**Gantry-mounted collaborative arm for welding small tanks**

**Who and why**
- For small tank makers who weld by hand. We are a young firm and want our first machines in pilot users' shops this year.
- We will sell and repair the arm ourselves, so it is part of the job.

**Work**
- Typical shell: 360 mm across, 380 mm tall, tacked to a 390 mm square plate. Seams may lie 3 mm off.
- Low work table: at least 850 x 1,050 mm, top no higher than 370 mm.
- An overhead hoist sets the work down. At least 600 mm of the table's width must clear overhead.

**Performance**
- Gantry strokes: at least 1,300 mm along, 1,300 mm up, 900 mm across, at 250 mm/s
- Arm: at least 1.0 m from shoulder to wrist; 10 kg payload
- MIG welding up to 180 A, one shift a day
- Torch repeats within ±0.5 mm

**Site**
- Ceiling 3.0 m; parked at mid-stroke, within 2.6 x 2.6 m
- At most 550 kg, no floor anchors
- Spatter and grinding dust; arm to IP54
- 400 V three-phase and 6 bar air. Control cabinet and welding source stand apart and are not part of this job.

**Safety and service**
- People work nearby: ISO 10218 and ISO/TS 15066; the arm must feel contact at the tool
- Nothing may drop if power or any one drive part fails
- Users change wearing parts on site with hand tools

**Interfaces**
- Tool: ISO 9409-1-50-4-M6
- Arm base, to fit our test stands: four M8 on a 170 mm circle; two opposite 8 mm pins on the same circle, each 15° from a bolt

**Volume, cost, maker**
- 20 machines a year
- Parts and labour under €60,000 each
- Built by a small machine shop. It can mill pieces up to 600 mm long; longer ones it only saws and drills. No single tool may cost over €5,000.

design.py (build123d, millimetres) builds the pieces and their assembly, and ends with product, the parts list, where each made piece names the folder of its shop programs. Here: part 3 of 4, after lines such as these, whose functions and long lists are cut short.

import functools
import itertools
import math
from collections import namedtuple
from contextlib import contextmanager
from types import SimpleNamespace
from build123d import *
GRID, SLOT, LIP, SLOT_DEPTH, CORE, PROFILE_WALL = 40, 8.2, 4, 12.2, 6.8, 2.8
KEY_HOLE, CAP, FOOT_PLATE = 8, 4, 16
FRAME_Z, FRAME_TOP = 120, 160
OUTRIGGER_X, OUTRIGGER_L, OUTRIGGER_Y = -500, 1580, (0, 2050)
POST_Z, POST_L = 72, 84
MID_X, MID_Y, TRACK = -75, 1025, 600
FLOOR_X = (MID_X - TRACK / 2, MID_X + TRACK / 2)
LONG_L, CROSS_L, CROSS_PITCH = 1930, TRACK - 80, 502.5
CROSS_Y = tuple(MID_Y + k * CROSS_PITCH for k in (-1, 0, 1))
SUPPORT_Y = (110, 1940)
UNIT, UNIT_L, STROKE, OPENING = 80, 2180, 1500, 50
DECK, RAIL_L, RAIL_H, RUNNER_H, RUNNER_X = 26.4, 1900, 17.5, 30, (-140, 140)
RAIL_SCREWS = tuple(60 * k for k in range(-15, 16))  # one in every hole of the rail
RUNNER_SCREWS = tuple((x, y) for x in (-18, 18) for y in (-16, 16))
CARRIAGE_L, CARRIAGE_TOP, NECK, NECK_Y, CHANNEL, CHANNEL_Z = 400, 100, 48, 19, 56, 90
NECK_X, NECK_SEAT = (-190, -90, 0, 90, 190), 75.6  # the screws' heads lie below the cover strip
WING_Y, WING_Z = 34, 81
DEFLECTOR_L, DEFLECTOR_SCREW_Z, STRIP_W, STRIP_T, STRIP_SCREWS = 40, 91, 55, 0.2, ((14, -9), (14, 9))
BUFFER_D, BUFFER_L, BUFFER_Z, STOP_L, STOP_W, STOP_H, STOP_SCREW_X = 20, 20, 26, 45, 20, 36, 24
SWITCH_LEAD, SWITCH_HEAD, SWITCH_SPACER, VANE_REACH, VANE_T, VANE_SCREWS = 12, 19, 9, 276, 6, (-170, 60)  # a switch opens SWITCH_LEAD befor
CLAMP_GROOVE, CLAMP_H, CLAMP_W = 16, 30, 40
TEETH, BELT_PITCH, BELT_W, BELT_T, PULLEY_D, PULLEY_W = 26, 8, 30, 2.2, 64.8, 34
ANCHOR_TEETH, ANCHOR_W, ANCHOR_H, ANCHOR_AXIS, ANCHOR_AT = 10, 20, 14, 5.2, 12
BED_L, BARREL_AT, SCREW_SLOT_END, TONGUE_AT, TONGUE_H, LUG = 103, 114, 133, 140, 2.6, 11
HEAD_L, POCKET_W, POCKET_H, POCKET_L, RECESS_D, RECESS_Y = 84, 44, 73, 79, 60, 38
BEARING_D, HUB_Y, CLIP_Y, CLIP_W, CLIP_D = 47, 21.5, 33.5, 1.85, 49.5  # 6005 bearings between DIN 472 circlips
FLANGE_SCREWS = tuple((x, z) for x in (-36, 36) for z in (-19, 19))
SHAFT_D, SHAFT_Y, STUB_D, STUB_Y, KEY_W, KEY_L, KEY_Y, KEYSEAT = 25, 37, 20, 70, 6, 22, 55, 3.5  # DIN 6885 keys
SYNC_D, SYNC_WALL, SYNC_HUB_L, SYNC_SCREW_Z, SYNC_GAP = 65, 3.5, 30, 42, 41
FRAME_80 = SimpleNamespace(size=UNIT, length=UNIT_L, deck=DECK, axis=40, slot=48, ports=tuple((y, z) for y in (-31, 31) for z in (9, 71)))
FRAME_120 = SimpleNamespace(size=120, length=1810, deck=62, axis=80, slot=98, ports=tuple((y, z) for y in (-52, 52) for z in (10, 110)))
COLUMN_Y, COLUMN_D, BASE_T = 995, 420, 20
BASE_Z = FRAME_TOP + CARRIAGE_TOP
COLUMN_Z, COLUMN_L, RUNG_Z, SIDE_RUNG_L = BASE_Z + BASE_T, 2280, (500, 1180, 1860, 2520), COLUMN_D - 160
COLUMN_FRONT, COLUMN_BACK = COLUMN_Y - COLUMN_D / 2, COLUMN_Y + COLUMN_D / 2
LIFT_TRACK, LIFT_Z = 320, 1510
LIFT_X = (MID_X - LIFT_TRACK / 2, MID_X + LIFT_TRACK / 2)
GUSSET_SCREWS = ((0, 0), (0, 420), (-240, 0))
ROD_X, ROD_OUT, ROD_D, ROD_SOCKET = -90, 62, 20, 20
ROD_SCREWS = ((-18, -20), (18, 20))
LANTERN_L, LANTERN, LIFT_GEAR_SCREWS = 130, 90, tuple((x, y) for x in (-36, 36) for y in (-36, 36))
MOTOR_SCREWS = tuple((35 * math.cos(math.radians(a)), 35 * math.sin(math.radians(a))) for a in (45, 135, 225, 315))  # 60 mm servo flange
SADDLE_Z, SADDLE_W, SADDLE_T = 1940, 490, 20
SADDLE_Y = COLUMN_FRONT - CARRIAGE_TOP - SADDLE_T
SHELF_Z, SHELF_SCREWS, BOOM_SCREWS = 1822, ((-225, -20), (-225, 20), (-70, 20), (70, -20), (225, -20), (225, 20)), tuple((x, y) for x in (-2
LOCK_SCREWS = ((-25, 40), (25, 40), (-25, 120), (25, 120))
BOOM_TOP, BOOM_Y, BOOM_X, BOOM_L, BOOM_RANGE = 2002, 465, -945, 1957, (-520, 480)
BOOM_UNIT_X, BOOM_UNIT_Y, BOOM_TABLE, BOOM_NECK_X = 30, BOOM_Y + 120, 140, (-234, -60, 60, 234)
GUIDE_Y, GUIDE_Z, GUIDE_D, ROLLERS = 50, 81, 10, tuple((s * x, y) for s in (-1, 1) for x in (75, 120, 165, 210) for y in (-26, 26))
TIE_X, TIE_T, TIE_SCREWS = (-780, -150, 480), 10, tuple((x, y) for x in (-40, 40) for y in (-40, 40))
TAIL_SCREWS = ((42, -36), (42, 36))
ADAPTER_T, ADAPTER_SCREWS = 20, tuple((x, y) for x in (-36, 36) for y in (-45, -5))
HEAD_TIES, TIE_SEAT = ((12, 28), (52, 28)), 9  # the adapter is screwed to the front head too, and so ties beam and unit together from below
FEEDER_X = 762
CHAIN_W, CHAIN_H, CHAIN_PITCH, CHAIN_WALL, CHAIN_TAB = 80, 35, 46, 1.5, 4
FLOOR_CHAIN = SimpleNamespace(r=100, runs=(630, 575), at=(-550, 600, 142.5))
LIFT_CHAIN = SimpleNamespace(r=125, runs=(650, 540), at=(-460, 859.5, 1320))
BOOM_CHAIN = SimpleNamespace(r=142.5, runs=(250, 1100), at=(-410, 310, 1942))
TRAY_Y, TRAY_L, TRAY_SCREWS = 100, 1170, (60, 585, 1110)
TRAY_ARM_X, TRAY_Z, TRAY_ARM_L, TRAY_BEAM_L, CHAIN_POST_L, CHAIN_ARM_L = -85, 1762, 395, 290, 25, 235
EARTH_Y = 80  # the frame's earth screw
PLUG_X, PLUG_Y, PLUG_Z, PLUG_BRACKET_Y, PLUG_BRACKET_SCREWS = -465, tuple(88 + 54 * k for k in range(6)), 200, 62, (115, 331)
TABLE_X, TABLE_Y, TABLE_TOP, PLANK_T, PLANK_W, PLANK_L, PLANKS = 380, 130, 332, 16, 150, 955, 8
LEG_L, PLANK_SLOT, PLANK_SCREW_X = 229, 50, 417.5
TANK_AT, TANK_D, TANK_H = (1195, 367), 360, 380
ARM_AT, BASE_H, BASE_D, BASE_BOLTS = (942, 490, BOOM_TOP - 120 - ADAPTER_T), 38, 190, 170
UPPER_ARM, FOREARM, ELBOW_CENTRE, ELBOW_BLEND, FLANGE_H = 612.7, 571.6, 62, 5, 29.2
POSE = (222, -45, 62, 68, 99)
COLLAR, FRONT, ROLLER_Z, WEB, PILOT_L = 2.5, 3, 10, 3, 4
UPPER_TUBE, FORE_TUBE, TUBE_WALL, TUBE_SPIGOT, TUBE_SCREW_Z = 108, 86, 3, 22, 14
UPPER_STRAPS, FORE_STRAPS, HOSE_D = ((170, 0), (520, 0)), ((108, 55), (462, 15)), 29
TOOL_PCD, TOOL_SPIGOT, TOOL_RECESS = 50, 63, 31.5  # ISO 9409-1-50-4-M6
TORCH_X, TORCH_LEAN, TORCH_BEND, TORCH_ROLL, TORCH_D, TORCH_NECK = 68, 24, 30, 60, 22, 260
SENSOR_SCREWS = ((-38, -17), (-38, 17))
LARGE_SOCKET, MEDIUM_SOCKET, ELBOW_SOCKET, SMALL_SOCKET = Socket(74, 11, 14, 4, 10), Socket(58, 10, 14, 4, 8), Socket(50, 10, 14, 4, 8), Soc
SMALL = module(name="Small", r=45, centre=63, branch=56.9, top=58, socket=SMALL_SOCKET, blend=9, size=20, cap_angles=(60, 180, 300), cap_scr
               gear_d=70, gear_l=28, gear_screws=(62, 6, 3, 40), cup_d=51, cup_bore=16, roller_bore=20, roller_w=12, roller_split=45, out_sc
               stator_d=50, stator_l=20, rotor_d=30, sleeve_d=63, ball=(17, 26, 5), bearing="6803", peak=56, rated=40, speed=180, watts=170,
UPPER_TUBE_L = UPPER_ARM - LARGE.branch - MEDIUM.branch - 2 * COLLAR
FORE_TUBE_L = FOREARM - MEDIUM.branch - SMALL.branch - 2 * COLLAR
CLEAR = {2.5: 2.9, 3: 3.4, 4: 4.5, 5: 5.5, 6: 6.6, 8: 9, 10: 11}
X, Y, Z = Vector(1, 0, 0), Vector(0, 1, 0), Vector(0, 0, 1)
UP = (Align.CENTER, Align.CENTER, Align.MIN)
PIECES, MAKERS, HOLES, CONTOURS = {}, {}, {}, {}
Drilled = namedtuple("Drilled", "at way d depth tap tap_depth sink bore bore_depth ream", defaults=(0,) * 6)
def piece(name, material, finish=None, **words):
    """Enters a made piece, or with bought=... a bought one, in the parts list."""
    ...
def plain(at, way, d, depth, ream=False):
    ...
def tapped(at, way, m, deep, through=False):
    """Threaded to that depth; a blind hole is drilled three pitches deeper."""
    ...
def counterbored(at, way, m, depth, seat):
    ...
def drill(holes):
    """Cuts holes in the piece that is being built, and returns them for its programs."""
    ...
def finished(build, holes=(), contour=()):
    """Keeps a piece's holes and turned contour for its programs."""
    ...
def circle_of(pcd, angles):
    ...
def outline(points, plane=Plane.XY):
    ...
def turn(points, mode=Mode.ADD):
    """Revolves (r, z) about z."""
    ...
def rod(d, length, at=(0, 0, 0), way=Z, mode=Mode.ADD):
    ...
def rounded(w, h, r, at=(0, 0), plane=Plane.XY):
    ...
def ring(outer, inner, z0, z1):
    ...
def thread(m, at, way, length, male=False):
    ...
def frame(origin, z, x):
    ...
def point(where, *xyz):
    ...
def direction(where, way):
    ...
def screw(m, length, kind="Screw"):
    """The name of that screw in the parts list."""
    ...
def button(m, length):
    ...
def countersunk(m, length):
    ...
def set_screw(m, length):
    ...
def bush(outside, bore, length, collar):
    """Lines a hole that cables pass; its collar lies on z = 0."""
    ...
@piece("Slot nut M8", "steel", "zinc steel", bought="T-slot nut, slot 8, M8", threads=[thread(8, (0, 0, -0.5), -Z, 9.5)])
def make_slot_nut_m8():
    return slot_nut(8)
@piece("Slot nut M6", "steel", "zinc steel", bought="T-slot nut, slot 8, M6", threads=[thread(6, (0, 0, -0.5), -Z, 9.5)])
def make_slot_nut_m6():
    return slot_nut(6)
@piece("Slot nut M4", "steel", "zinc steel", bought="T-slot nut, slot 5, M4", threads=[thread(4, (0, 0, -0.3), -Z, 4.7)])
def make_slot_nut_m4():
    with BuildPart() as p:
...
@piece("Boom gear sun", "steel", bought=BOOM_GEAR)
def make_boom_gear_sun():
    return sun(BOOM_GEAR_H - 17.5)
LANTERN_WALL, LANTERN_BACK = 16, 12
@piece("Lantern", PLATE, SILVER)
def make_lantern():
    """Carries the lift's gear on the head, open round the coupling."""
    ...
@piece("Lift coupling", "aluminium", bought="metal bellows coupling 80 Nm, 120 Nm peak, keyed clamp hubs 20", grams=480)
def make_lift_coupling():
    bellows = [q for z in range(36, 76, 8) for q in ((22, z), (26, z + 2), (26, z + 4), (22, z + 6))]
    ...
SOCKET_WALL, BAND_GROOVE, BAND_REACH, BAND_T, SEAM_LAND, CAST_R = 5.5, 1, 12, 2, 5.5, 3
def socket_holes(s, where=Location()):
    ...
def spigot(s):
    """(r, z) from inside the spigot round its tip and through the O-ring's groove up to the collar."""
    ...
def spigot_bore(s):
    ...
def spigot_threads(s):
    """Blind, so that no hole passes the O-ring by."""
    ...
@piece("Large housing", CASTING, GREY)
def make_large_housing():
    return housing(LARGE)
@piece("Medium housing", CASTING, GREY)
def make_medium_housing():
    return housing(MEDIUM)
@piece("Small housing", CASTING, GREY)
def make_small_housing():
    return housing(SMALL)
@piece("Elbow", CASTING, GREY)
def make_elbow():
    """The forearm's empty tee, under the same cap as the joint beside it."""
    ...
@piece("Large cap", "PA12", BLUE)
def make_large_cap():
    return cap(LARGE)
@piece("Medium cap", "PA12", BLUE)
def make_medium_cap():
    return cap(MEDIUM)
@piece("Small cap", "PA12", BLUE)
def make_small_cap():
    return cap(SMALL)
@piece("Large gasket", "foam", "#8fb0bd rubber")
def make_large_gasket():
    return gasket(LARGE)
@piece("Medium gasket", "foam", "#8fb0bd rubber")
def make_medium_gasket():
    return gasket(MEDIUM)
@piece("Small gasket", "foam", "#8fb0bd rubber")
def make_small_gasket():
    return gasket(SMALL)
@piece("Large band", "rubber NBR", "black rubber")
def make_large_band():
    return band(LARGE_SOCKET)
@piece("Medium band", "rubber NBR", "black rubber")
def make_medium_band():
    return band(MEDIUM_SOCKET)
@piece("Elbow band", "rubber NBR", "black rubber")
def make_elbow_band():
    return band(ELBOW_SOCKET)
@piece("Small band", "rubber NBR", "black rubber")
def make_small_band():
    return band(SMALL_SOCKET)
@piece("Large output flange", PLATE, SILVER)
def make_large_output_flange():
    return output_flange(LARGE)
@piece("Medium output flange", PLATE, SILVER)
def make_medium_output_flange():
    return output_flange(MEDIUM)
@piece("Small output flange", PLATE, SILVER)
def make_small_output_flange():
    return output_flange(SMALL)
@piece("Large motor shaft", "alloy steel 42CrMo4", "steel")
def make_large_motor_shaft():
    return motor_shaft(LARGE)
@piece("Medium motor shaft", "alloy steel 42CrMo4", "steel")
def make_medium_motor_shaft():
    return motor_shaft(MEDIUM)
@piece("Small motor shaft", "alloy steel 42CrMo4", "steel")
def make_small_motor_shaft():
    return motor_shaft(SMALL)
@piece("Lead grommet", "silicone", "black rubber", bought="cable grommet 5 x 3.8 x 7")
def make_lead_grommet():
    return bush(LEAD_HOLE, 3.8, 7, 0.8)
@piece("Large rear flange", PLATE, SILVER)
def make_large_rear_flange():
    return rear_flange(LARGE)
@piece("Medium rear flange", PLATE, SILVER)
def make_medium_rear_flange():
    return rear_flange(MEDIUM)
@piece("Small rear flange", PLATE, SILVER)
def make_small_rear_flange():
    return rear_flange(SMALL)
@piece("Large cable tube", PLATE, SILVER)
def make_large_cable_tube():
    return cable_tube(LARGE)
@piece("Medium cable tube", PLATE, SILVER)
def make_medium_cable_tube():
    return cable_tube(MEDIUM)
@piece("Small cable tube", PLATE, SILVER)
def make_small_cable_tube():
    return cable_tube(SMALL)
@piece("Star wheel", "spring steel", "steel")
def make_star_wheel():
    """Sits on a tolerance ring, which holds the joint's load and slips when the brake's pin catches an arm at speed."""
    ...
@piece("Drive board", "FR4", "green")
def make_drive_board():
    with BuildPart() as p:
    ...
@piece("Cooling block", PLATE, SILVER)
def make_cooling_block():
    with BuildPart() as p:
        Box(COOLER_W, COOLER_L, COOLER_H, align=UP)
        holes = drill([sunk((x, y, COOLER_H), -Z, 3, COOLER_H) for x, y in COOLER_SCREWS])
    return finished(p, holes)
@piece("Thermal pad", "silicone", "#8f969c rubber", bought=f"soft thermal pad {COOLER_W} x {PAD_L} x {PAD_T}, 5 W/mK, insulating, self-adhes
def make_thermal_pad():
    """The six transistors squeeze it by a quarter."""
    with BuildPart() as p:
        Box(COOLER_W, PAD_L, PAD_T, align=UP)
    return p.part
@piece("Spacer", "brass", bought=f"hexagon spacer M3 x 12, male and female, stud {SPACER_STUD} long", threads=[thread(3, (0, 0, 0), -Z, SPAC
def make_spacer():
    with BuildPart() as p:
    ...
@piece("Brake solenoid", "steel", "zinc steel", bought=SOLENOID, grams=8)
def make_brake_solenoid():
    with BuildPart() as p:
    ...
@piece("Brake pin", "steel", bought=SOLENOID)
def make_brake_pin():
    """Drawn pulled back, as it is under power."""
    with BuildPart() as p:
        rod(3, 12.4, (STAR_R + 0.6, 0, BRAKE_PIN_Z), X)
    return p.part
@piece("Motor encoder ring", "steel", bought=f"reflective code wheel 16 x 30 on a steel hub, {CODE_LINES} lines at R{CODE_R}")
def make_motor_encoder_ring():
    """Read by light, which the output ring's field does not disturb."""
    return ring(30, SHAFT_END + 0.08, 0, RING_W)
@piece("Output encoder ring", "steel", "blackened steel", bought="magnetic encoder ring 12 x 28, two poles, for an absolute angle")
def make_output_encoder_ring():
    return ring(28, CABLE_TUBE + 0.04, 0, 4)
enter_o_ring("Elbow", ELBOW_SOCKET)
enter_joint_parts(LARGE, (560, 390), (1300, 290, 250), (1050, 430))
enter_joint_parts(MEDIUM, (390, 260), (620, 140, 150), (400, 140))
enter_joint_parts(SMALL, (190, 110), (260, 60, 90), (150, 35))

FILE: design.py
# ---------------------------------------------------------------- arm: base, tubes and tool

BASE_FLANGE, PLUG_HEIGHT, PLUG_SEAT = 12, 12.5, 84


@piece("Arm base", PLATE, SILVER)
def make_arm_base():
    s, foot = LARGE_SOCKET, -BASE_H
    bore, floor = s.r - SOCKET_WALL, s.r - BAND_GROOVE
    with BuildPart() as p:
        contour = turn([(62, foot, 1), (BASE_D / 2, foot, 0.5), (BASE_D / 2, foot + 8), (84, foot + 20), (76, -s.band), (floor, -s.band), (floor, 0), (bore, 0, 0.5), (bore, -s.spigot - 1), (62, -s.spigot - 1)])
        rod(24, 20, (0, PLUG_SEAT, foot + PLUG_HEIGHT), Y, Mode.SUBTRACT)
        holes = [Drilled(Vector(x, y, 0), -Z, CLEAR[8], BASE_H, bore=18, bore_depth=BASE_H - BASE_FLANGE) for x, y in circle_of(BASE_BOLTS, 4)]
        holes += [plain((x, -y, foot), Z, 8.05, 8, ream=True) for x, y in BASE_PINS] + [tapped((0, PLUG_SEAT, foot + PLUG_HEIGHT), -Y, 16, 23, through=True)]
        holes = drill(holes + socket_holes(s))
    return finished(p, holes, contour)


@piece("Base pin", "steel", bought="ISO2338 8x16")
def make_base_pin():
    with BuildPart() as p:
        turn([(0, 0), (4, 0, 0.8), (4, 16, 0.8), (0, 16)])
    return p.part


@piece("Base plug", "aluminium", "#7d7f80 paint", bought="arm connector M16 with hood, 48 V 20 A and bus", grams=110, threads=[thread(16, (0, 0, 0), -Z, 12, male=True)])
def make_base_plug():
    with BuildPart() as p:
        turn([(4, -12), (8, -12, 0.8), (8, 0), (11.5, 0), (11.5, 14), (12.2, 14), (12.2, 68, 3), (9, 68), (9, 74), (11, 74), (11, 88, 2), (6.5, 88), (6.5, 60), (4, 60)])
    return p.part


def tube_screws(d):
    return radial(d / 2 - 0.2, TUBE_SCREW_Z, 4)


def tube_end(s, d):
    """A spigot for the socket below the collar, and one that is bonded into the tube above it."""
    inner, collar = d / 2 - TUBE_WALL - 0.1, max(s.r, d / 2)
    bore, top = min(round(inner - 7), spigot_bore(s)), COLLAR + TUBE_SPIGOT
    inside = [(bore, -WEB), (spigot_bore(s), -WEB), spigot(s)[0]] if spigot_bore(s) > bore + 5 else [(bore, -s.spigot)]
    with BuildPart() as p:
        contour = turn([*inside, *spigot(s)[1:], (collar, 0), (collar, COLLAR), (inner, COLLAR), (inner, top, 1), (bore, top)])
        holes = drill(spigot_threads(s) + [tapped(at + Z * COLLAR + way * (TUBE_WALL - 0.1), way, 4, inner - bore, through=True) for at, way in tube_screws(d)])
    return finished(p, holes, contour)


@piece("Shoulder tube end", PLATE, SILVER)
def make_shoulder_tube_end():
    return tube_end(LARGE_SOCKET, UPPER_TUBE)


@piece("Upper elbow tube end", PLATE, SILVER)
def make_upper_elbow_tube_end():
    return tube_end(MEDIUM_SOCKET, UPPER_TUBE)


@piece("Lower elbow tube end", PLATE, SILVER)
def make_lower_elbow_tube_end():
    return tube_end(ELBOW_SOCKET, FORE_TUBE)


@piece("Wrist tube end", PLATE, SILVER)
def make_wrist_tube_end():
    return tube_end(SMALL_SOCKET, FORE_TUBE)


@piece("Upper arm tube", PLATE, SILVER)
def make_upper_arm_tube():
    return tube(UPPER_TUBE, TUBE_WALL, UPPER_TUBE_L, tube_screws(UPPER_TUBE), 4)


@piece("Forearm tube", PLATE, SILVER)
def make_forearm_tube():
    return tube(FORE_TUBE, TUBE_WALL, FORE_TUBE_L, tube_screws(FORE_TUBE), 4)


TOOL_FLOOR, TOOL_PLUG_Z, MEMBRANE_D, MEMBRANE_W, MEMBRANE_Z, SENSOR_TOP = -15, -16, 68, 8, -20.2, -17


@piece("Tool flange", PLATE, SILVER)
def make_tool_flange():
    """ISO 9409-1-50-4-M6. The face hangs on a ring of 2.5 mm, whose strain the force sensor reads."""
    s, face = SMALL_SOCKET, -FLANGE_H
    bore, floor = s.r - SOCKET_WALL, s.r - BAND_GROOVE
    with BuildPart() as p:
        contour = turn([(0, face + 6), (TOOL_RECESS / 2, face + 6), (TOOL_RECESS / 2, face, 0.5), (TOOL_SPIGOT / 2, face, 0.5), (TOOL_SPIGOT / 2, face + 6.5), (SMALL.r, face + 6.5, 1), (SMALL.r, -s.band), (floor, -s.band), (floor, 0),
              (bore, 0, 0.5), (bore, TOOL_FLOOR), (0, TOOL_FLOOR)])
        add(ring(MEMBRANE_D + MEMBRANE_W, MEMBRANE_D - MEMBRANE_W, MEMBRANE_Z, TOOL_FLOOR), mode=Mode.SUBTRACT)
        holes = [tapped((x, y, face), Z, 6, 8) for x, y in circle_of(TOOL_PCD, 4)] + [plain((*TOOL_PIN, face), Z, 6, 7, ream=True), tapped((-SMALL.r, 0, TOOL_PLUG_Z), X, 8, 7.5, through=True)]
        holes = drill(holes + socket_holes(s))
    return finished(p, holes, contour)


@piece("Tool connector", "brass", "chrome", bought="panel connector M8, 8 pins, 24 V 2 A", threads=[thread(8, (0, 0, 0), -Z, 6, male=True)])
def make_tool_connector():
    with BuildPart() as p:
        turn([(1.5, -6), (4, -6, 0.5), (4, 0), (5.5, 0), (5.5, 3), (4, 3), (4, 10, 0.5), (1.5, 10)])
    return p.part


@piece("Force sensor", "aluminium", bought="strain gauge ring for 100 N and 10 Nm, to be bonded, with amplifier, 48 V in and 24 V 0.6 A out")
def make_force_sensor():
    return ring(MEMBRANE_D + 6, MEMBRANE_D - 6, MEMBRANE_Z, SENSOR_TOP)


DISC_T, HOLDER_T, HOLDER_H, HOLDER_W, HOLDER_X = 4, 14, 38, 64, (-46, 50, 90)
BUSH_SEAT, BUSH_COLLAR, TOOL_PIN = 8.5, 2, (0, TOOL_PCD / 2)


@piece("Insulating bush", "phenolic laminate", "#6b4a2b plastic", bought="insulating shoulder bush M6, 8.4 x 5.5")
def make_insulating_bush():
    """Keeps its screw from bridging the insulating disc."""
    return bush(8.4, 6.3, HOLDER_T - BUSH_SEAT, BUSH_COLLAR)


@piece("Tool pin", "ceramic", "white plastic", bought="ceramic dowel pin 6 x 16")
def make_tool_pin():
    """Ground to e7, and glued into the torch holder."""
    with BuildPart() as p:
        turn([(0, 0), (2.985, 0, 0.6), (2.985, 16, 0.6), (0, 16)])
    return p.part


@piece("Insulating disc", "phenolic laminate", "#6b4a2b plastic")
def make_insulating_disc():
    with BuildPart() as p:
        Cylinder(TOOL_SPIGOT / 2, DISC_T, align=UP)
        holes = drill([plain((x, y, DISC_T), -Z, CLEAR[6], DISC_T) for x, y in [*circle_of(TOOL_PCD, 4), TOOL_PIN]])
    return finished(p, holes)


TORCH_FRAME = Pos(TORCH_X, 0, HOLDER_H / 2) * Rot(180 - TORCH_LEAN, 0, 0)


@piece("Torch holder", PLATE, SILVER)
def make_torch_holder():
    back, step, front = HOLDER_X
    with BuildPart() as p:
        extrude(outline([(back, 0), (front, 0), (front, HOLDER_H), (step, HOLDER_H), (step, HOLDER_T), (back, HOLDER_T)], Plane.XZ), amount=HOLDER_W / 2, both=True)
        holes = [Drilled(Vector(x, y, 0), Z, 8.5, HOLDER_T, bore=13, bore_depth=BUSH_SEAT) for x, y in circle_of(TOOL_PCD, 4)]
        holes += [tapped((x, y, HOLDER_T), -Z, 4, HOLDER_T, through=True) for x, y in SENSOR_SCREWS] + [plain((*TOOL_PIN, HOLDER_T), -Z, 6, 7, ream=True)]
        holes = drill(holes + [plain(point(TORCH_FRAME, 0, 0, -28), direction(TORCH_FRAME, Z), TORCH_D + 0.05, 58, ream=True), tapped((front, 0, HOLDER_H / 2), -X, 8, 11, through=True)])
    return finished(p, holes)


@piece("Torch set screw", "steel", "blackened steel", bought="ISO4026 M8x12")
def make_torch_set_screw():
    return set_screw(8, 12)


TORCH, BEND_R, NOZZLE_L = "MIG torch, air-cooled, 300 A, bent neck", 60, 95
NECK_END = Rot(0, 0, TORCH_ROLL) * Pos(BEND_R, 0, TORCH_NECK - 18) * Rot(0, TORCH_BEND, 0) * Pos(-BEND_R, 0, 0)
NOZZLE_FRAME = NECK_END * Pos(0, 0, 16)


@piece("Torch neck", "copper", "black rubber", bought=TORCH, grams=620)
def make_torch_neck():
    with BuildPart() as p:
        turn([(0, -42), (TORCH_D / 2, -42, 1), (TORCH_D / 2, TORCH_NECK - 18), (0, TORCH_NECK - 18)])
        centre = Rot(0, 0, TORCH_ROLL) * Pos(BEND_R, 0, TORCH_NECK - 18)
        revolve(p.faces().sort_by(Axis.Z)[-1], Axis(centre.position, direction(centre, Y)), TORCH_BEND)
        rod(TORCH_D, 16, NECK_END.position, direction(NECK_END, Z))
    return p.part


@piece("Torch nozzle", "brass", bought=TORCH, grams=130)
def make_torch_nozzle():
    with BuildPart() as p:
        turn([(0, 0), (10.5, 0), (10.5, 54), (9.5, 55), (10.5, 56), (10.5, 74), (7.5, NOZZLE_L), (6.5, NOZZLE_L), (8, 58), (3, 58), (2.5, NOZZLE_L - 1), (0, NOZZLE_L - 1)])
    return p.part


@piece("Torch body", "PA6-GF30", "black plastic", bought="torch cable connector 300 A, push-on, for a 22 mm neck", grams=180)
def make_torch_body():
    with BuildPart() as p:
        extrude(rounded(100, 46, 14, (TORCH_X + 32, 14), Plane.XY.offset(HOLDER_H + 1)), amount=24)
        fillet(p.edges().group_by(Axis.Z)[-1] + p.edges().group_by(Axis.Z)[0], 2)
        rod(TORCH_D, 60, TORCH_FRAME.position, direction(TORCH_FRAME, -Z), Mode.SUBTRACT)
    return p.part


@piece("Seam sensor", "brass", bought="laser distance sensor 24 V, 150 to 400 mm", grams=25)
def make_seam_sensor():
    with BuildPart() as p:
        extrude(rounded(22, 20, 3, (-6, 0)), amount=9)
        drill([counterbored((0, 0, 9), -Z, 4, 9, 4.5)])
    return p.part


def hose_strap(d):
    """Rubber strap with the hose's holder along x."""
    out = hose_offset(d)
    with BuildPart() as p:
        with BuildSketch():
            Circle(d / 2 + 2.5)
            with Locations((out, 0)):
                Circle(HOSE_D / 2 + 5)
            with Locations((d / 2 + 6, 0)):
                Rectangle(22, 30)
            Circle(d / 2, mode=Mode.SUBTRACT)
            with Locations((out, 0)):
                Circle(HOSE_D / 2 + 0.5, mode=Mode.SUBTRACT)
        extrude(amount=11, both=True)
    return p.part


def hose_offset(d):
    return d / 2 + HOSE_D / 2 + 12


@piece("Upper arm strap", "rubber", "black rubber", bought="hose holder 29 with strap clip for a 108 tube")
def make_upper_arm_strap():
    return hose_strap(UPPER_TUBE)


@piece("Forearm strap", "rubber", "black rubber", bought="hose holder 29 with strap clip for an 86 tube")
def make_forearm_strap():
    return hose_strap(FORE_TUBE)


# ---------------------------------------------------------------- assembly: each call places copies and adds their step to the order

PLACES, BODIES, STEPS, JOINS, JOINTS, STOPS, COUPLES, DRIVES, BENDS, SLINGS = {}, {}, [[]], [], [], [], [], [], [], []


def place(name, where, body):
    PLACES.setdefault(name, []).append(where)
    copy = f"{name}-{len(PLACES[name])}"
    BODIES.setdefault(body, []).append(copy)
    return copy

def copies(name):
    return [where * MAKERS[name]() for where in PLACES[name]]


def step(put, way=None, travel=150, **words):
    STEPS[-1].append({"put": list(put), **({"from": list(way), "travel": travel} if way else {}), **words})
    return put


def fit(name, where, body, way=None, travel=150, **words):
    return step([place(name, where, body)], way, travel, **words)[0]


def fit_all(name, places, body, way, travel=150):
    return step([place(name, where, body) for where in places], way, travel)


@contextmanager
def aside(way, travel=300):
    """What is fitted inside is built on the bench, and then comes in as one from that side."""
    STEPS.append([])
    yield
    steps = STEPS.pop()
    name = f"with {steps[0]['put'][0].removeprefix('@')}"
    STEPS[-1].append({"group": name, "steps": steps})
    step([f"@{name}"], way, travel)


def seat(where, at, way=Z):
    return where * Location(Plane(at, z_dir=way))


def fasten(name, seats, body):
    """Screws, each from its head's side."""
    ways = {}
    for where in seats:
        ways.setdefault(tuple(round(v, 4) for v in direction(where, Z)), []).append(where)
    return [copy for places in ways.values() for copy in fit_all(name, places, body, direction(places[0], Z), float(name.rpartition("x")[2]) + 15)]


def fasten_on_washers(name, seats, body):
    fit_all("Washer M8", seats, body, direction(seats[0], Z), 10)
    fasten(name, [where * Pos(0, 0, WASHER_T) for where in seats], body)


def nuts(m, spots, face, along, body, travel):
    """Slot nuts under that face, slid in from the profile's end."""
    return fit_all(f"Slot nut M{m}", [frame(at, face, along) for at in spots], body, along, travel)


def join(how, *pairs):
    JOINS.extend([a, b, how] for a, b in pairs)


def joint(name, kind, on, moves, at, axis, **words):
    JOINTS.append({"name": name, "type": kind, "on": on, "moves": moves, "at": list(at), "axis": list(axis), **words})


def cap_end(name, where, on, body):
    join("press", (fit(name, where, body, direction(where, Z), 30), on))


def butt(name, where, length, body, spots=None):
    """A member with the button screws whose heads slide into the slots of its neighbours."""
    copy = fit(name, where, body)
    for z, way in ((0, -Z), (length, Z)):
        ends = [Vector(*c) for c in spots] if spots else diagonal(way, Y)
        fasten(button(8, 20), [seat(where, c + Z * z + way * LIP, way) for c in ends], body)
    return copy


def stand(where, plate_name, screws):
    """Foot plate and levelling foot under a post."""
    under = where * Pos(0, 0, -FOOT_PLATE)
    fit(plate_name, under, "base", -Z, 20)
    fasten(countersunk(8, 30), [seat(under, (x, y, 0), -Z) for x, y in screws], "base")
    with aside(-Z, 60):
        fit("Levelling foot", Pos(under.position.X, under.position.Y, 0), "base")
        fit("Lock nut", under * Pos(0, 0, -14.8), "base", Z, 70)


CLAMP_SCREW_Y = UNIT / 2 + CLAMP_W / 2 - 4


def clamps(name, places, body):
    """Each place lies on the unit's middle, with y toward the clamp."""
    for where in places:
        fit(name, where * Pos(0, UNIT / 2, 0), body, direction(where, Y), 12)
    fasten(countersunk(8, 40), [where * Pos(x, CLAMP_SCREW_Y, CLAMP_H) for where in places for x in (-20, 20)], body)


def clamp_nuts(places):
    return [point(where, x, CLAMP_SCREW_Y, 0) for where in places for x in (-20, 20)]


def floor_clamps(y):
    """Both sides of each unit on the outriggers, the inner side on the cross members."""
    sides = [(x, s) for x, inner in zip(FLOOR_X, (1, -1)) for s in ((inner,) if y in CROSS_Y else (1, -1))]
    return [frame((x, y, FRAME_TOP), Z, Y * -s) for x, s in sides]


FLOOR_CLAMP_Y = (OUTRIGGER_Y[0] + 20, *CROSS_Y, OUTRIGGER_Y[1] - 20)
OUTER_LEFT, OUTER_RIGHT = FLOOR_X[0] - 40, FLOOR_X[1] + 40
EARTH_AT = frame((OUTER_LEFT, EARTH_Y, FRAME_Z - 20), -X, -Z)


def outrigger(y, clamp_y):
    fit("Outrigger", frame((OUTRIGGER_X, y, FRAME_Z), X, Y), "base")
    nuts(8, clamp_nuts(floor_clamps(clamp_y)), Z, -X, "base", 850)


def base_frame():
    supports = [frame((OUTER_RIGHT + 40, y, POST_Z), Z, X) for y in SUPPORT_Y]
    bolts = [(y, FRAME_Z - POST_Z + z) for y, z in cores(80, 80)]
    outrigger(OUTRIGGER_Y[0], FLOOR_CLAMP_Y[0])
    with aside(-X, 250):
        left = butt("Long beam", frame((FLOOR_X[0], MID_Y - LONG_L / 2, FRAME_Z), Y, -X), LONG_L, "base")
        nuts(6, [(OUTER_LEFT, TRAY_Y + y, FRAME_Z - 20) for y in TRAY_SCREWS] + [(OUTER_LEFT, y, FRAME_Z + 20) for y in PLUG_BRACKET_SCREWS] + [EARTH_AT.position], -X, -Y, "base", 1250)
    with aside(X, 950):
        right = butt("Long beam", frame((FLOOR_X[1], MID_Y + LONG_L / 2, FRAME_Z), -Y, X), LONG_L, "base")
        nuts(8, [point(where, -40, y, z) for where in supports for y, z in bolts], X, Y, "base", LONG_L)
    for k in range(len(CROSS_Y) + 1):
        panel = fit("Infill panel", Pos(MID_X, CROSS_Y[0] + (k - 0.5) * CROSS_PITCH, FRAME_Z + 20 - SLOT / 2), "base", Y, LONG_L + 50)
        join("rests", (panel, left), (panel, right))
        for y in CROSS_Y[k:k + 1]:
            with aside(Y, LONG_L):
                butt("Cross member", frame((MID_X - CROSS_L / 2, y, FRAME_Z), X, Y), CROSS_L, "base")
                nuts(8, clamp_nuts(floor_clamps(y)), Z, X, "base", CROSS_L + 20)
    with aside(X, 850):
        outrigger(OUTRIGGER_Y[1], FLOOR_CLAMP_Y[-1])
    for y in OUTRIGGER_Y:
        for x, way in ((OUTRIGGER_X, -X), (OUTRIGGER_X + OUTRIGGER_L, X)):
            fasten(button(8, 20), [seat(Pos(x, y + u, FRAME_Z + v), way * LIP, way) for u, v in OUTRIGGER_SCREWS], "base")
            where = frame(Vector(x, y, POST_Z) + way * 40, Z, Y)
            cap_end("Cap 120 x 80", where * Pos(0, 0, POST_L), fit("Outrigger post", where, "base", Z, 100), "base")
            stand(where, "Wide foot plate", WIDE_FOOT_SCREWS)
    for where in supports:
        fasten(button(8, 14), [seat(where, (LIP - 40, y, z), X) for y, z in bolts], "base")
        cap_end("Cap 80 x 80", where * Pos(0, 0, POST_L), fit("Support post", where, "base", Z, 100), "base")
        stand(where, "Foot plate", FOOT_SCREWS)


def pulley_head(where, f, name, shaft, stub, body, turns):
    """A head with its pulley on the profile's end; stub is the way that the shaft's keyed end points."""
    axle = frame(point(where, HEAD_L / 2, 0, f.axis), stub, direction(where, X))
    with aside(direction(where, X), 100):
        housing_copy = fit(name, where, body)
        pulley = fit("Pulley", axle, turns, direction(where, -X), 90)
        shaft_copy = fit(shaft, axle, turns, stub, 150)
        join("press", (shaft_copy, pulley))
        for side in (axle, axle * Rot(180, 0, 0)):
            inner, outer = place("Pulley bearing inner", side * Pos(0, 0, HUB_Y), turns), place("Pulley bearing outer", side * Pos(0, 0, HUB_Y), body)
            step([inner, outer], direction(side, Z), 60)
            join("press", (inner, shaft_copy), (outer, housing_copy))
            fit("Circlip", side * Pos(0, 0, CLIP_Y), body, direction(side, Z), 50)
        for s in {"Idler shaft": (), "Drive shaft": (1,), "Through shaft": (1, -1)}[shaft]:
            join("press", (fit("Key", axle * Pos(0, 0, s * KEY_Y), turns, direction(axle, X), 8), shaft_copy))
    fasten(screw(6, 80), [seat(where, (HEAD_L - 14, y, z), X) for y, z in f.ports], body)
    return SimpleNamespace(axle=axle, pulley=pulley, shaft=shaft_copy)


def unit_ends(where, f):
    return [where * Rot(0, 0, angle) * Pos(f.length / 2, 0, 0) for angle in (180, 0)]


def belt_drive(where, f, head_name, belt_name, driven_end, shaft, stub, body, axis, label):
    """Both heads and the belt. The idler follows the driven pulley."""
    ends = unit_ends(where, f)
    driven = pulley_head(ends[driven_end], f, head_name, shaft, stub, body, f"{axis} pulley")
    idler = pulley_head(ends[1 - driven_end], f, head_name, "Idler shaft", stub, body, f"{label} idler")
    driven.belt = fit(belt_name, where, body, in_place="threaded")
    joint(f"{label} idler", "hinge", body, f"{label} idler", idler.axle.position, direction(where, Y))
    COUPLES.append({"follows": f"{label} idler", "drive": f"{axis} pulley", "between": [idler.pulley, driven.pulley], "belt": driven.belt})
    return driven


def switch_places(where, f, side, reach):
    """Their heads lie just short of where the carriage or its vane ends its stroke."""
    spots = [x - s * SWITCH_LEAD - side * SWITCH_HEAD for s, x in zip((-1, 1), reach)]
    return [frame(point(where, x, side * f.size / 2, f.slot), direction(where, Y * side), direction(where, X * -side)) for x in spots]


def switch_nuts(places, where, body):
    for at, way in zip(places, (-X, X)):
        fit("Slot nut M4", at, body, direction(where, way), 250)


def switches(places, body, spacer=0):
    for at in places:
        if spacer:
            fit("Switch spacer", at, body, direction(at, Z), 30)
        fit("Limit switch", at * Pos(0, 0, spacer), body, direction(at, Z), 30)
    fasten(screw(4, 16 + spacer), [at * Pos(0, 0, 11 + spacer) for at in places], body)


def end_stops(where, f, reach, body):
    places, up = [where * at for at in stop_places(f, reach)], direction(where, Z)
    buffers = []
    for at in places:
        with aside(up, 70):
            fit("Stop block", at, body)
            buffers.append(fit("Buffer", seat(at, (0, 0, BUFFER_Z), -X), body, direction(at, -X), 15))
    fasten(screw(8, 35), [at * Pos(STOP_SCREW_X, 0, STOP_H - 9) for at in places], body)
    return buffers

def anchors(car, s, body, follower=False):
    """The first is screwed tight on a spacer. The second has 11 mm of travel and sets the belt to 900 N, which holds it against its screw's head.
    In the follower of a pair, a lock nut keeps the first on its screw, which shifts it half a tooth either way until the two carriages stand square."""
    ends = [car * Rot(0, 0, angle) * Pos(s.length / 2, 0, bed_z(s.f)) for angle in (0, 180)]
    fit_all("Barrel nut", [at * Pos(-BARREL_AT, 0, 0) for at in ends], body, direction(car, Z), 20)
    if follower:
        fit("Nut M5", seat(ends[0], (-ANCHOR_AT - ANCHOR_L, 0, ANCHOR_AXIS), -X), body, direction(car, Z), 20)
    else:
        fit("Anchor spacer", seat(ends[0], (-BED_L, 0, ANCHOR_AXIS), X), body, direction(car, Z), 20)
    both = [fit("Belt anchor", at * Pos(-ANCHOR_AT - ANCHOR_L / 2, 0, 0), body, direction(at, X), 100) for at in ends]
    for name, at in zip(("Phasing screw M5x110" if follower else screw(5, 110), screw(5, 110)), ends):
        fasten(name, [seat(at, (-ANCHOR_AT, 0, ANCHOR_AXIS), X)], body)
    return both[0]


SWITCH_REACH = {"travel": (-STROKE / 2 - VANE_REACH, REACH[1]), "lift": REACH}


def linear_unit(where, offset, strip, driven_end, shaft, stub, body, moving, axis, label, switch_side=0, follower=False):
    """A size 80 unit whose carriage stands at offset from its middle."""
    up, car, top = direction(where, Z), where * Pos(offset, 0, 0), slide_top(FRAME_80)
    sensors = switch_places(where, FRAME_80, switch_side, SWITCH_REACH[axis]) if switch_side else []
    case = fit("Unit profile", where, body)
    switch_nuts(sensors, where, body)
    fit("Rail", where * Pos(0, 0, DECK), body, up, 70)
    fasten(screw(5, 20), [where * Pos(x, 0, DECK + RAIL_H - 8.5) for x in RAIL_SCREWS], body)
    fit_all("Runner", [car * Pos(x, 0, DECK) for x in RUNNER_X], moving, direction(where, X), 1400)  # they would cover some of the screws
    buffers = end_stops(where, FRAME_80, REACH, body)
    with aside(up, 50):
        rider = fit("Slide", car, moving)
        anchor = anchors(car, BALL_SLIDE, moving, follower)
    fasten(screw(5, 12), [car * Pos(r + x, y, top - 5.5) for r in RUNNER_X for x, y in RUNNER_SCREWS], moving)
    unit = belt_drive(where, FRAME_80, "Head", "Belt", driven_end, shaft, stub, body, axis, label)
    tapes = fit_all("Magnetic tape", [where, where * Rot(0, 0, 180)], body, up, 10)
    unit.carriage = fit("Carriage", car, moving, up, 30)
    fasten(screw(4, 16), [car * Pos(x, y, NECK_SEAT) for x, y in NECK_SCREWS], moving)
    cover = fit(strip, where, body, up, 30)
    join("glue", *[(tape, case) for tape in tapes])
    hoods = [car * Rot(0, 0, angle) * Pos(CARRIAGE_L / 2, 0, 0) for angle in (0, 180)]
    BENDS.extend([cover, copy] for copy in (unit.carriage, *fit_all("Deflector", hoods, moving, up, 30)))
    fasten(screw(4, 40), [seat(at, (DEFLECTOR_L - 7, y, DEFLECTOR_SCREW_Z), X) for at in hoods for y in (-WING_Y, WING_Y)], moving)
    fit_all("Strip clamp", [at * Pos(0, 0, UNIT + STRIP_T) for at in unit_ends(where, FRAME_80)], body, up, 10)
    fasten(button(3, 6), [at * Pos(x, y, UNIT + STRIP_T + 2) for at in unit_ends(where, FRAME_80) for x, y in STRIP_SCREWS], body)
    unit.sensors, unit.anchor, unit.stops = sensors, anchor, [[rider, buffer] for buffer in buffers]
    return unit


STRETCHED = {"shoulder": 90 - POSE[1], "elbow": -POSE[2]}  # lift and boom have their whole strokes once the arm is raised off the table
FIRST = {"lift": {"after": STRETCHED | {"boom": -100}}, "boom": {"after": STRETCHED}}


def belt_axis(axis, on, moves, where, unit, way, span, sense=1):
    """The slide, its buffers, and the pulley that turns with it."""
    joint(axis, "slide", on, moves, point(where, 0, 0, DECK + RAIL_H), way, range=list(span), **FIRST.get(axis, {}))
    joint(f"{axis} pulley", "hinge", on if sense > 0 else moves, f"{axis} pulley", unit.axle.position, direction(where, Y))
    STOPS.extend({"joint": axis, "at": at, "between": pair} for at, pair in zip(span, unit.stops[::sense]))
    COUPLES.insert(0, {"follows": f"{axis} pulley", "drive": axis, "ratio": sense * 360 / (TEETH * BELT_PITCH), "between": [unit.pulley, unit.anchor], "belt": unit.belt})


def unit_pair(places, offset, strip, driven_end, tube_name, body, moving, axis, way, switch_sides):
    """Two units and the tube that couples their pulleys; the motor goes on the left one."""
    with aside(direction(places[0], Z), 150):
        left = linear_unit(places[0], offset, strip, driven_end, "Through shaft", X, body, moving, axis, f"left {axis}", switch_sides[0])
    track = (places[1].position - places[0].position).length
    hubs = [left.axle * Pos(0, 0, SYNC_GAP), left.axle * Pos(0, 0, track - SYNC_GAP) * Rot(180, 0, 0)]
    with aside(X, 40):
        fit(tube_name, hubs[0] * Pos(0, 0, SYNC_HUB_L), f"{axis} pulley")
        for at in hubs:
            fit("Coupling hub", at, f"{axis} pulley", direction(at, -Z), 30)
        fasten(countersunk(5, 12), [seat(at, spot, -inward) for at in hubs for spot, inward in SYNC_SCREWS], f"{axis} pulley")
    with aside(X, 40):
        right = linear_unit(places[1], offset, strip, driven_end, "Drive shaft", -X, body, moving, axis, f"right {axis}", switch_sides[1], follower=True)
    fit_all("Hub set screw", [seat(at, (STUB_D / 2 - KEYSEAT + KEY_W + 12, 0, SYNC_HUB_L / 2), X) for at in hubs], f"{axis} pulley", direction(left.axle, X), 30)
    belt_axis(axis, body, moving, places[0], left, way, (-STROKE / 2 - offset, STROKE / 2 - offset))
    left.sensors += right.sensors
    return left


MOTOR_TORQUE, PULLEY_R = 1.9, TEETH * BELT_PITCH / (2 * math.pi)


def gear_motor(gear, motor, where, flange, body, axis, ratio, limit):
    """Gear and servo of one gantry axis; limit is the gear's peak torque."""
    output, sun_copy = place(f"{gear} output", where, f"{axis} pulley"), place(f"{gear} sun", flange, f"{axis} motor")
    step([place(gear, where, body), output, sun_copy])
    pair = step([place(motor, flange, body), place(f"{motor} rotor", flange, f"{axis} motor")], direction(flange, Z), 40)
    fasten(screw(4, 16), [flange * Pos(x, y, 9) for x, y in MOTOR_SCREWS], body)
    join("press", (pair[1], sun_copy))  # the gear's own clamp hub
    joint(f"{axis} motor", "hinge", body, f"{axis} motor", flange.position, direction(flange, Z))
    COUPLES.append({"follows": f"{axis} motor", "drive": f"{axis} pulley", "ratio": ratio, "between": [sun_copy, output], "unit": True})
    DRIVES.append({"joint": axis, "by": pair, "rated": round(0.9 * MOTOR_TORQUE * abs(ratio) * 1000 / PULLEY_R, -1), "peak": round(limit * 1000 / PULLEY_R, -1), "speed": 250, "brake": motor == "Braked servo"})
    return output


def outboard(unit):
    """On the left head's outer face, with x toward the key."""
    return unit.axle * Rot(180, 0, 0) * Pos(0, 0, UNIT / 2)


def floor_axis():
    places = [frame((x, MID_Y, FRAME_TOP), Z, Y) for x in FLOOR_X]
    left = unit_pair(places, COLUMN_Y - MID_Y, "Floor strip", 0, "Floor coupling tube", "base", "column", "travel", Y, (0, -1))
    clamps("Floor clamp block", [at for y in FLOOR_CLAMP_Y for at in floor_clamps(y)], "base")
    switches(left.sensors, "base", SWITCH_SPACER)
    where = outboard(left)
    with aside(-X, 40):
        join("press", (gear_motor("Floor gear", "Servo", where, where * Pos(0, 0, FLOOR_GEAR_L), "base", "travel", 10, 40), left.shaft))  # keyed, in the gear's clamp hub
    fasten(screw(5, 30), [where * Pos(x, y, 20) for x, y in FLANGE_SCREWS], "base")


def lift_clamps(z):
    return [frame((x, COLUMN_FRONT, z), -Y, Z * s) for x in LIFT_X for s in (1, -1)]


def bracket(name, b, where, body, length):
    fit(name, where, body, direction(where, X), 30)
    fasten(screw(6, length), [seat(where, (b.t, y, z), X) for y, z in b.leg_holes], body)


FIXED_BRACKET_AT = frame((OUTER_LEFT, LIFT_CHAIN.at[1] + LIFT_CHAIN.r + CHAIN_H / 2, RUNG_Z[2] - 35), Y, -X)
MOVING_BRACKET_AT = frame((MID_X - SADDLE_W / 2, LIFT_CHAIN.at[1] - LIFT_CHAIN.r - CHAIN_H / 2, LIFT_CHAIN.at[2] + LIFT_CHAIN.runs[0] + 35), -Y, -X)
ROD_BRACKETS = {RUNG_Z[0]: frame((ROD_X, COLUMN_FRONT, RUNG_Z[0]), Z, -X), RUNG_Z[-1]: frame((ROD_X, COLUMN_FRONT, RUNG_Z[-1]), -Z, X)}


def column():
    deck = Pos(MID_X, COLUMN_Y, BASE_Z)
    posts = [deck * Pos(sx * TRACK / 2, sy * (COLUMN_D / 2 - 40), BASE_T) * Rot(0, 0, 90 * k) for k, (sx, sy) in enumerate(POST_AT)]
    gussets = [frame((FLOOR_X[1] - 20, COLUMN_BACK + 6, RUNG_Z[0] + 20), -Y, X), frame((FLOOR_X[0] + 20, COLUMN_BACK, RUNG_Z[0] + 20), Y, -X)]
    gusset_screws = [[Vector(point(at, x, y, 0).X, COLUMN_BACK, point(at, x, y, 0).Z) for at in gussets] for x, y in GUSSET_SCREWS]
    angles = [frame((MID_X - s * CROSS_L / 2, COLUMN_FRONT + 20, RUNG_Z[1] - 40), -Z, X * s) for s in (1, -1)]
    with aside(Z, 50):
        fit("Base plate", deck, "column")
        uprights = fit_all("Column post", posts, "column", Z, 30)
        fasten(countersunk(8, 35), [seat(deck, (x, y, 0), -Z) for x, y in POST_SCREWS], "column")
    fasten(countersunk(6, 30), [deck * Pos(x, y, BASE_T) for x, y in BASE_SCREWS], "column")
    vane = frame(point(deck, BASE_W / 2, 0, 0), X, Y)
    fit("Switch vane", vane, "column", X, 20)
    fasten(button(6, 16), [vane * Pos(y, BASE_T / 2, VANE_T) for y in VANE_SCREWS], "column")
    fit("Junction box", deck * Pos(BOX_SCREWS[0][0], (BOX_SCREWS[0][1] + BOX_SCREWS[1][1]) / 2, BASE_T), "column", Z, 50)
    fasten(screw(6, 16), [deck * Pos(x, y, BASE_T + 5) for x, y in BOX_SCREWS], "column")
    nuts(8, gusset_screws[0] + gusset_screws[1], Y, Z, "column", COLUMN_L)
    for z in RUNG_Z:
        drop = COLUMN_Z + COLUMN_L + 60 - z
        for at in angles if z == RUNG_Z[1] else ():
            nuts(8, [point(at, 0, 0, 60)], direction(at, X), Z, "column", COLUMN_L)
        with aside(Z, drop):
            butt("Cross member", frame((MID_X - CROSS_L / 2, COLUMN_FRONT + 40, z), X, Y), CROSS_L, "column")
            nuts(8, clamp_nuts(lift_clamps(z)) + [point(at, x, 0, h) for level, at in ROD_BRACKETS.items() if level == z for x, h in ROD_SCREWS], -Y, X, "column", CROSS_L + 20)
            if z == RUNG_Z[1]:
                nuts(8, [point(at, 60, 0, 0) for at in angles], -Z, X, "column", CROSS_L + 20)
        with aside(Z, drop):
            butt("Cross member", frame((MID_X - CROSS_L / 2, COLUMN_BACK - 40, z), X, Y), CROSS_L, "column")
            if z == RUNG_Z[0]:
                nuts(8, gusset_screws[2], Y, X, "column", CROSS_L)
        for x in FLOOR_X:
            with aside(Z, drop):
                butt("Side rung", frame((x, COLUMN_FRONT + 80, z), Y, -X), SIDE_RUNG_L, "column")
                if (x, z) == (FLOOR_X[0], RUNG_Z[2]):
                    nuts(6, [point(FIXED_BRACKET_AT, 0, *hole) for hole in FIXED_BRACKET.leg_holes], -X, Y, "column", SIDE_RUNG_L)
    for where, post in zip(posts, uprights):
        cap_end("Cap 80 x 80", where * Pos(0, 0, COLUMN_L), post, "column")
    fit_all("Gusset", gussets, "column", Y, 20)
    fasten(screw(8, 16), [seat(Pos(at), Y * 6, Y) for row in gusset_screws for at in row], "column")
    fit_all("Angle bracket", angles, "column", -Y, 60)
    fasten(screw(8, 16), [where for at in angles for where in (at * Pos(60, 0, 6), seat(at, (6, 0, 60), X))], "column")
    bracket("Column chain bracket", FIXED_BRACKET, FIXED_BRACKET_AT, "column", 14)


def lift_axis():
    places = [frame((x, COLUMN_FRONT, LIFT_Z), -Y, Z) for x in LIFT_X]
    left = unit_pair(places, SADDLE_Z - LIFT_Z, "Lift strip", 1, "Lift coupling tube", "column", "saddle", "lift", Z, (1, 0))
    clamps("Clamp block", [at for z in RUNG_Z for at in lift_clamps(z)], "column")
    switches(left.sensors, "column")
    where = outboard(left)
    coupling = fit("Lift coupling", where, "lift pulley", -X, 40)
    fit("Lantern", where * Rot(0, 0, 180), "column", -X, 120)
    fasten(screw(5, 25), [where * Pos(x, y, LANTERN_WALL) for x, y in FLANGE_SCREWS], "column")
    where *= Pos(0, 0, LANTERN_L)
    with aside(-X, 60):
        output = gear_motor("Lift gear", "Braked servo", where, where * Pos(0, 0, LIFT_GEAR_L), "column", "lift", 40, 110)
    fasten(screw(6, 20), [where * Pos(x, y, 12) for x, y in LIFT_GEAR_SCREWS], "column")
    join("press", (coupling, left.shaft), (coupling, output))  # keyed, in the coupling's clamp hubs
    lower, upper = ROD_BRACKETS.values()
    with aside(-Y, 100):
        fit("Lock rod", Pos(point(lower, 0, ROD_OUT, 40 - ROD_SOCKET)), "column")
        fit("Rod lock", Pos(ROD_X, SADDLE_Y + SADDLE_T, SADDLE_Z), "saddle", Z, 600)
        for at in (lower, upper):
            fit("Rod bracket", at, "column", direction(at, -Z), 30)
    fasten(screw(8, 50), [seat(at, (x, 40, z), Y) for at in (lower, upper) for x, z in ROD_SCREWS], "column")


SHELF_AT = frame((MID_X - SADDLE_W / 2, SADDLE_Y - 60, SHELF_Z), X, Y)


def chain_screws(c, where, sides, end, lift):
    """Seats that lie lift outside the mounting face of that end link."""
    return [seat(where, Vector(at) - way * lift, -way) for at, way in chain_ends(c, sides)[2 * end:2 * end + 2]]


def saddle():
    where = frame((MID_X, SADDLE_Y + SADDLE_T, SADDLE_Z), -Y, X)
    arm_at = frame((TRAY_ARM_X, SADDLE_Y - TRAY_ARM_L, TRAY_Z), Y, -X)
    beam_at = frame((TRAY_ARM_X - 40 - TRAY_BEAM_L, BOOM_CHAIN.at[1], TRAY_Z), X, Y)
    with aside(-Y, 100):
        fit("Saddle plate", where, "saddle")
        arm = fit("Tray arm", arm_at, "saddle", -Y, 30)
        fasten(countersunk(8, 35), [seat(where, (x, y, 0), -Z) for x, y in TRAY_ARM_SCREWS], "saddle")
    fasten(countersunk(6, 30), [where * Pos(x, y, SADDLE_T) for x, y in SADDLE_SCREWS + [(ROD_X - MID_X + x, y) for x, y in LOCK_SCREWS]], "saddle")
    with aside(-Y, 90):
        fit("Tray beam", beam_at, "saddle")
        fasten(button(8, 20), [beam_at * Pos(x, y, TRAY_BEAM_L + LIP) for x, y in cores(80, 40)], "saddle")
        nuts(6, [at.position for at in chain_screws(BOOM_CHAIN, Pos(BOOM_CHAIN.at), (1, -1), 0, 0)], Z, X, "saddle", 60)
    cap_end("Cap 80 x 40", arm_at * Rot(180, 0, 0), arm, "saddle")
    fasten(button(8, 20), [where * Pos(x, SHELF_Z - SADDLE_Z + y, SADDLE_T + LIP) for x, y in SHELF_SCREWS], "saddle")
    shelf = fit("Shelf", SHELF_AT, "saddle", X, SADDLE_W + 10)
    bracket("Saddle chain bracket", MOVING_BRACKET, MOVING_BRACKET_AT, "saddle", 16)
    return shelf


def boom_unit(where, ties):
    car, sensors = where * Pos(MID_X - BOOM_UNIT_X, 0, 0), switch_places(where, FRAME_120, -1, BOOM_REACH)
    case = fit("Boom unit profile", where, "boom")
    shafts = fit_all("Guide shaft", [seat(where, (-FRAME_120.length / 2, y, GUIDE_Z), X) for y in (-GUIDE_Y, GUIDE_Y)], "boom", X, FRAME_120.length + 10)
    join("glue", *[(shaft, case) for shaft in shafts])
    switch_nuts(sensors, where, "boom")
    nuts(8, ties, Z, X, "boom", FRAME_120.length)
    with aside(X, 1300):
        rider = fit("Roller slide", car, "saddle")
        anchor = anchors(car, ROLLER_SLIDE, "saddle")
        for k, (x, y) in enumerate(ROLLERS, 1):
            at = car * Pos(x, y, GUIDE_Z)
            _, roller = step([place("Roller stud", at, "saddle"), place("Roller", at, f"roller {k}")], Z, 30)
            joint(f"roller {k}", "hinge", "saddle", f"roller {k}", at.position, Z)
            COUPLES.append({"follows": f"roller {k}", "drive": "boom", "between": [roller, shafts[y > 0]], "friction": True})
    buffers = end_stops(where, FRAME_120, BOOM_REACH, "boom")
    unit = belt_drive(where, FRAME_120, "Boom head", "Boom belt", 0, "Drive shaft", Y, "boom", "boom", "boom")
    unit.carriage = fit("Boom carriage", car, "saddle", -Z, 30)
    fasten(screw(5, 35), [car * Pos(x, y, BOOM_TABLE - 7) for x, y in BOOM_NECK_SCREWS], "saddle")
    fasten(button(8, 20), [car * Pos(x, y, BOOM_TABLE + LIP) for x, y in BOOM_SCREWS], "saddle")
    tail = unit_ends(where, FRAME_120)[0] * Pos(0, 0, 120)
    fit("Tail stop", tail, "boom", -Z, 20)
    fasten(countersunk(5, 25), [tail * Pos(x, y, 15) for x, y in TAIL_SCREWS], "boom")
    switches(sensors, "boom")
    unit.anchor, unit.stops = anchor, [[rider, buffer] for buffer in buffers]
    return unit


CHAIN_ARM_X = BOOM_CHAIN.at[0] + BOOM_CHAIN.runs[1]


def boom(shelf):
    where, beam_at = frame((BOOM_UNIT_X, BOOM_UNIT_Y, BOOM_TOP), -Z, X), frame((BOOM_X, BOOM_Y, BOOM_TOP - 60), X, Y)
    ties = [Pos(x, BOOM_Y + 60, BOOM_TOP) for x in TIE_X]
    tie_screws = [point(at, x, y, 0) for at in ties for x, y in TIE_SCREWS]
    with aside(-X, 1400):
        unit = boom_unit(where, [at for at in tie_screws if at.Y > BOOM_Y + 60])
    belt_axis("boom", "saddle", "boom", where, unit, X, BOOM_RANGE, -1)
    for at in (SHELF_AT * Rot(180, 0, 0), SHELF_AT * Pos(0, 0, SADDLE_W)):
        cap_end("Shelf cap", at, shelf, "saddle")
    gear_at = unit.axle * Pos(0, 0, 60)
    with aside(Y, 40):
        join("press", (gear_motor("Boom gear", "Servo", gear_at, gear_at * BOOM_MOTOR, "boom", "boom", 10, 40), unit.shaft))  # keyed, in the gear's clamp hub
    fasten(screw(5, 40), [gear_at * Pos(x, y, 30) for x, y in FLANGE_SCREWS], "boom")
    with aside(Z, 130):
        beam = fit("Boom beam", beam_at, "boom")
        nuts(8, [at for at in tie_screws if at.Y < BOOM_Y + 60], Z, X, "boom", BOOM_L)
        for m, x in ((8, CHAIN_ARM_X), (6, FEEDER_X - 16)):
            nuts(m, [(x, BOOM_Y + y, BOOM_TOP) for y in (-20, 20)], Z, X, "boom", 350)
        nuts(8, [(ARM_AT[0] + x, ARM_AT[1] + y, BOOM_TOP - 120) for x, y in ADAPTER_SCREWS], -Z, X, "boom", 130)
        for at in (beam_at * Rot(180, 0, 0), beam_at * Pos(0, 0, BOOM_L)):
            cap_end("Boom cap", at, beam, "boom")
    fit_all("Tie plate", ties, "boom", Z, 20)
    fasten(screw(8, TIE_T + 10), [Pos(at + Z * TIE_T) for at in tie_screws], "boom")
    fit("Chain post", frame((CHAIN_ARM_X, BOOM_Y, BOOM_TOP), Z, Y), "boom", Z, 30)
    with aside(Z, 30):
        arm_at = frame((CHAIN_ARM_X, BOOM_Y + 40 - CHAIN_ARM_L, BOOM_TOP + CHAIN_POST_L + 20), Y, -X)
        chain_arm = fit("Chain arm", arm_at, "boom")
        nuts(6, [at.position for at in chain_screws(BOOM_CHAIN, Pos(BOOM_CHAIN.at), (1, -1), 1, 0)], Z, -Y, "boom", 80)
        cap_end("Cap 40 x 40", arm_at * Rot(180, 0, 0), chain_arm, "boom")
    fasten_on_washers(screw(8, 75), [Pos(CHAIN_ARM_X, BOOM_Y + y, BOOM_TOP + CHAIN_POST_L + 40) for y in (-20, 20)], "boom")
    step([place(name, Pos(FEEDER_X, BOOM_Y, BOOM_TOP), "boom") for name in ("Feeder case", "Feeder lid")], Z, 30)
    fasten(screw(4, 16), [Pos(FEEDER_X + x, BOOM_Y + y, BOOM_TOP + 76) for x, y in LID_SCREWS], "boom")
    fasten(screw(6, 16), [Pos(FEEDER_X - 16, BOOM_Y + y, BOOM_TOP + 6) for y in (-20, 20)], "boom")
    fit("Arm adapter", Pos(ARM_AT), "boom", -Z, 30)
    fasten(countersunk(8, 30), [seat(Pos(ARM_AT), (x, y, 0), -Z) for x, y in ADAPTER_SCREWS], "boom")
    fasten(screw(6, 20), [seat(Pos(ARM_AT), (x, y, TIE_SEAT), -Z) for x, y in ADAPTER_TIES], "boom")


def screw_chain(c, where, sides, end, length, body):
    """From inside the end link."""
    fasten(screw(6, length), [at * Rot(180, 0, 0) for at in chain_screws(c, where, sides, end, -CHAIN_TAB)], body)


def bolt_chain(c, where, end, grip, body):
    fasten(button(6, grip + CHAIN_TAB + 7), chain_screws(c, where, (1, 1), end, grip), body)
    under = [at * Rot(180, 0, 0) for at in chain_screws(c, where, (1, 1), end, -CHAIN_TAB)]
    fit_all("Nut M6", under, body, direction(under[0], Z), 10)


def chains_and_plugs():
    where = frame((OUTER_LEFT, PLUG_BRACKET_Y, PLUG_Z), -Z, -X)
    with aside(-X, 60):
        sheet = fit("Plug bracket", where, "base")
        join("press", *[(grommet, sheet) for grommet in fit_all("Grommet", [where * Pos(x, y, PLUG_BRACKET.t) for x, y in PLUG_BRACKET.cable_holes], "base", -Z, 10)])
        step([place("Plug" if y < PLUG_Y[-1] else "Spare socket", Pos(PLUG_X, y, PLUG_Z), "base") for y in PLUG_Y], Z, 20)
        fasten(screw(5, 12), [where * Pos(x, y, PLUG_BRACKET.t) for x, y in PLUG_BRACKET.floor_holes], "base")
    fasten(screw(6, 12), [seat(where, (PLUG_BRACKET.t, y, z), X) for y, z in PLUG_BRACKET.leg_holes], "base")
    fit("Earth lug", EARTH_AT, "base", -X, 20)
    fasten(screw(6, 12), [EARTH_AT * Pos(0, 0, 2)], "base")
    bracket("Chain tray", TRAY, frame((OUTER_LEFT, TRAY_Y + TRAY_L, TRAY_FLOOR_Z), Z, -X), "base", 12)
    where = frame(FLOOR_CHAIN.at, Z, Y)
    SLINGS.append([fit("Floor chain", where, "base", Y, 900), "base", "column"])
    bolt_chain(FLOOR_CHAIN, where, 0, TRAY.t, "base")
    screw_chain(FLOOR_CHAIN, where, (1, 1), 1, 16, "column")
    where = frame(LIFT_CHAIN.at, Y, Z)
    SLINGS.append([fit("Lift chain", where, "column", -X, 100), "column", "saddle"])
    for end, body in enumerate(("saddle", "column")):
        bolt_chain(LIFT_CHAIN, where, end, MOVING_BRACKET.t, body)
    where = Pos(BOOM_CHAIN.at)
    SLINGS.append([fit("Boom chain", where, "saddle", -Y, 100), "saddle", "boom"])
    for end, body in enumerate(("saddle", "boom")):
        screw_chain(BOOM_CHAIN, where, (1, -1), end, 12, body)


def table():
    """Stands by itself on the floor; counted with the base."""
    under, width = TABLE_TOP - PLANK_T, PLANKS * PLANK_W
    middle = Vector(TABLE_X + PLANK_L / 2, TABLE_Y + width / 2, under)
    with aside(X, 300):
        for k, (sx, sy) in enumerate(POST_AT):
            where = Pos(middle + (sx * (PLANK_L / 2 - 40), sy * (width / 2 - 40), -LEG_L)) * Rot(0, 0, 90 * k)
            fit("Table leg", where, "base", Z)
            stand(where, "Foot plate", FOOT_SCREWS)
        for s in (-1, 1):
            with aside(Z, 90):
                butt("Front apron", frame(middle + (80 - PLANK_L / 2, s * (width / 2 - 40), -40), X, Y), PLANK_L - 160, "base")
            with aside(Z, 90):
                butt("Side apron", frame(middle + (s * (PLANK_L / 2 - 40), 80 - width / 2, -40), Y, -X), width - 160, "base")
                fit("Slot bar", frame(middle + X * (s * PLANK_SCREW_X), Z, Y), "base", Y, width)
        for k in range(PLANKS):
            s = 1 if k < PLANKS / 2 else -1
            centre = middle + (0, (k + 0.5) * PLANK_W - width / 2, PLANK_T / 2)
            plank = fit("Plank", frame(centre - X * (s * PLANK_L / 2), X * s, Y * s), "base", Z, 20)
            cap_end("Plank cap", frame(centre + X * (PLANK_L / 2), X, Y), plank, "base")
            if TABLE_Y + k * PLANK_W < TANK_AT[1] < TABLE_Y + (k + 1) * PLANK_W:
                bed = plank
        fasten(screw(4, 12), [Pos(middle + (s * PLANK_SCREW_X, y, PLANK_T - SLOT_DEPTH)) for s in (-1, 1) for y in PLANK_SCREWS], "base")
    join("rests", (fit("Tank shell", Pos(*TANK_AT, TABLE_TOP), "base", X, 400), bed))
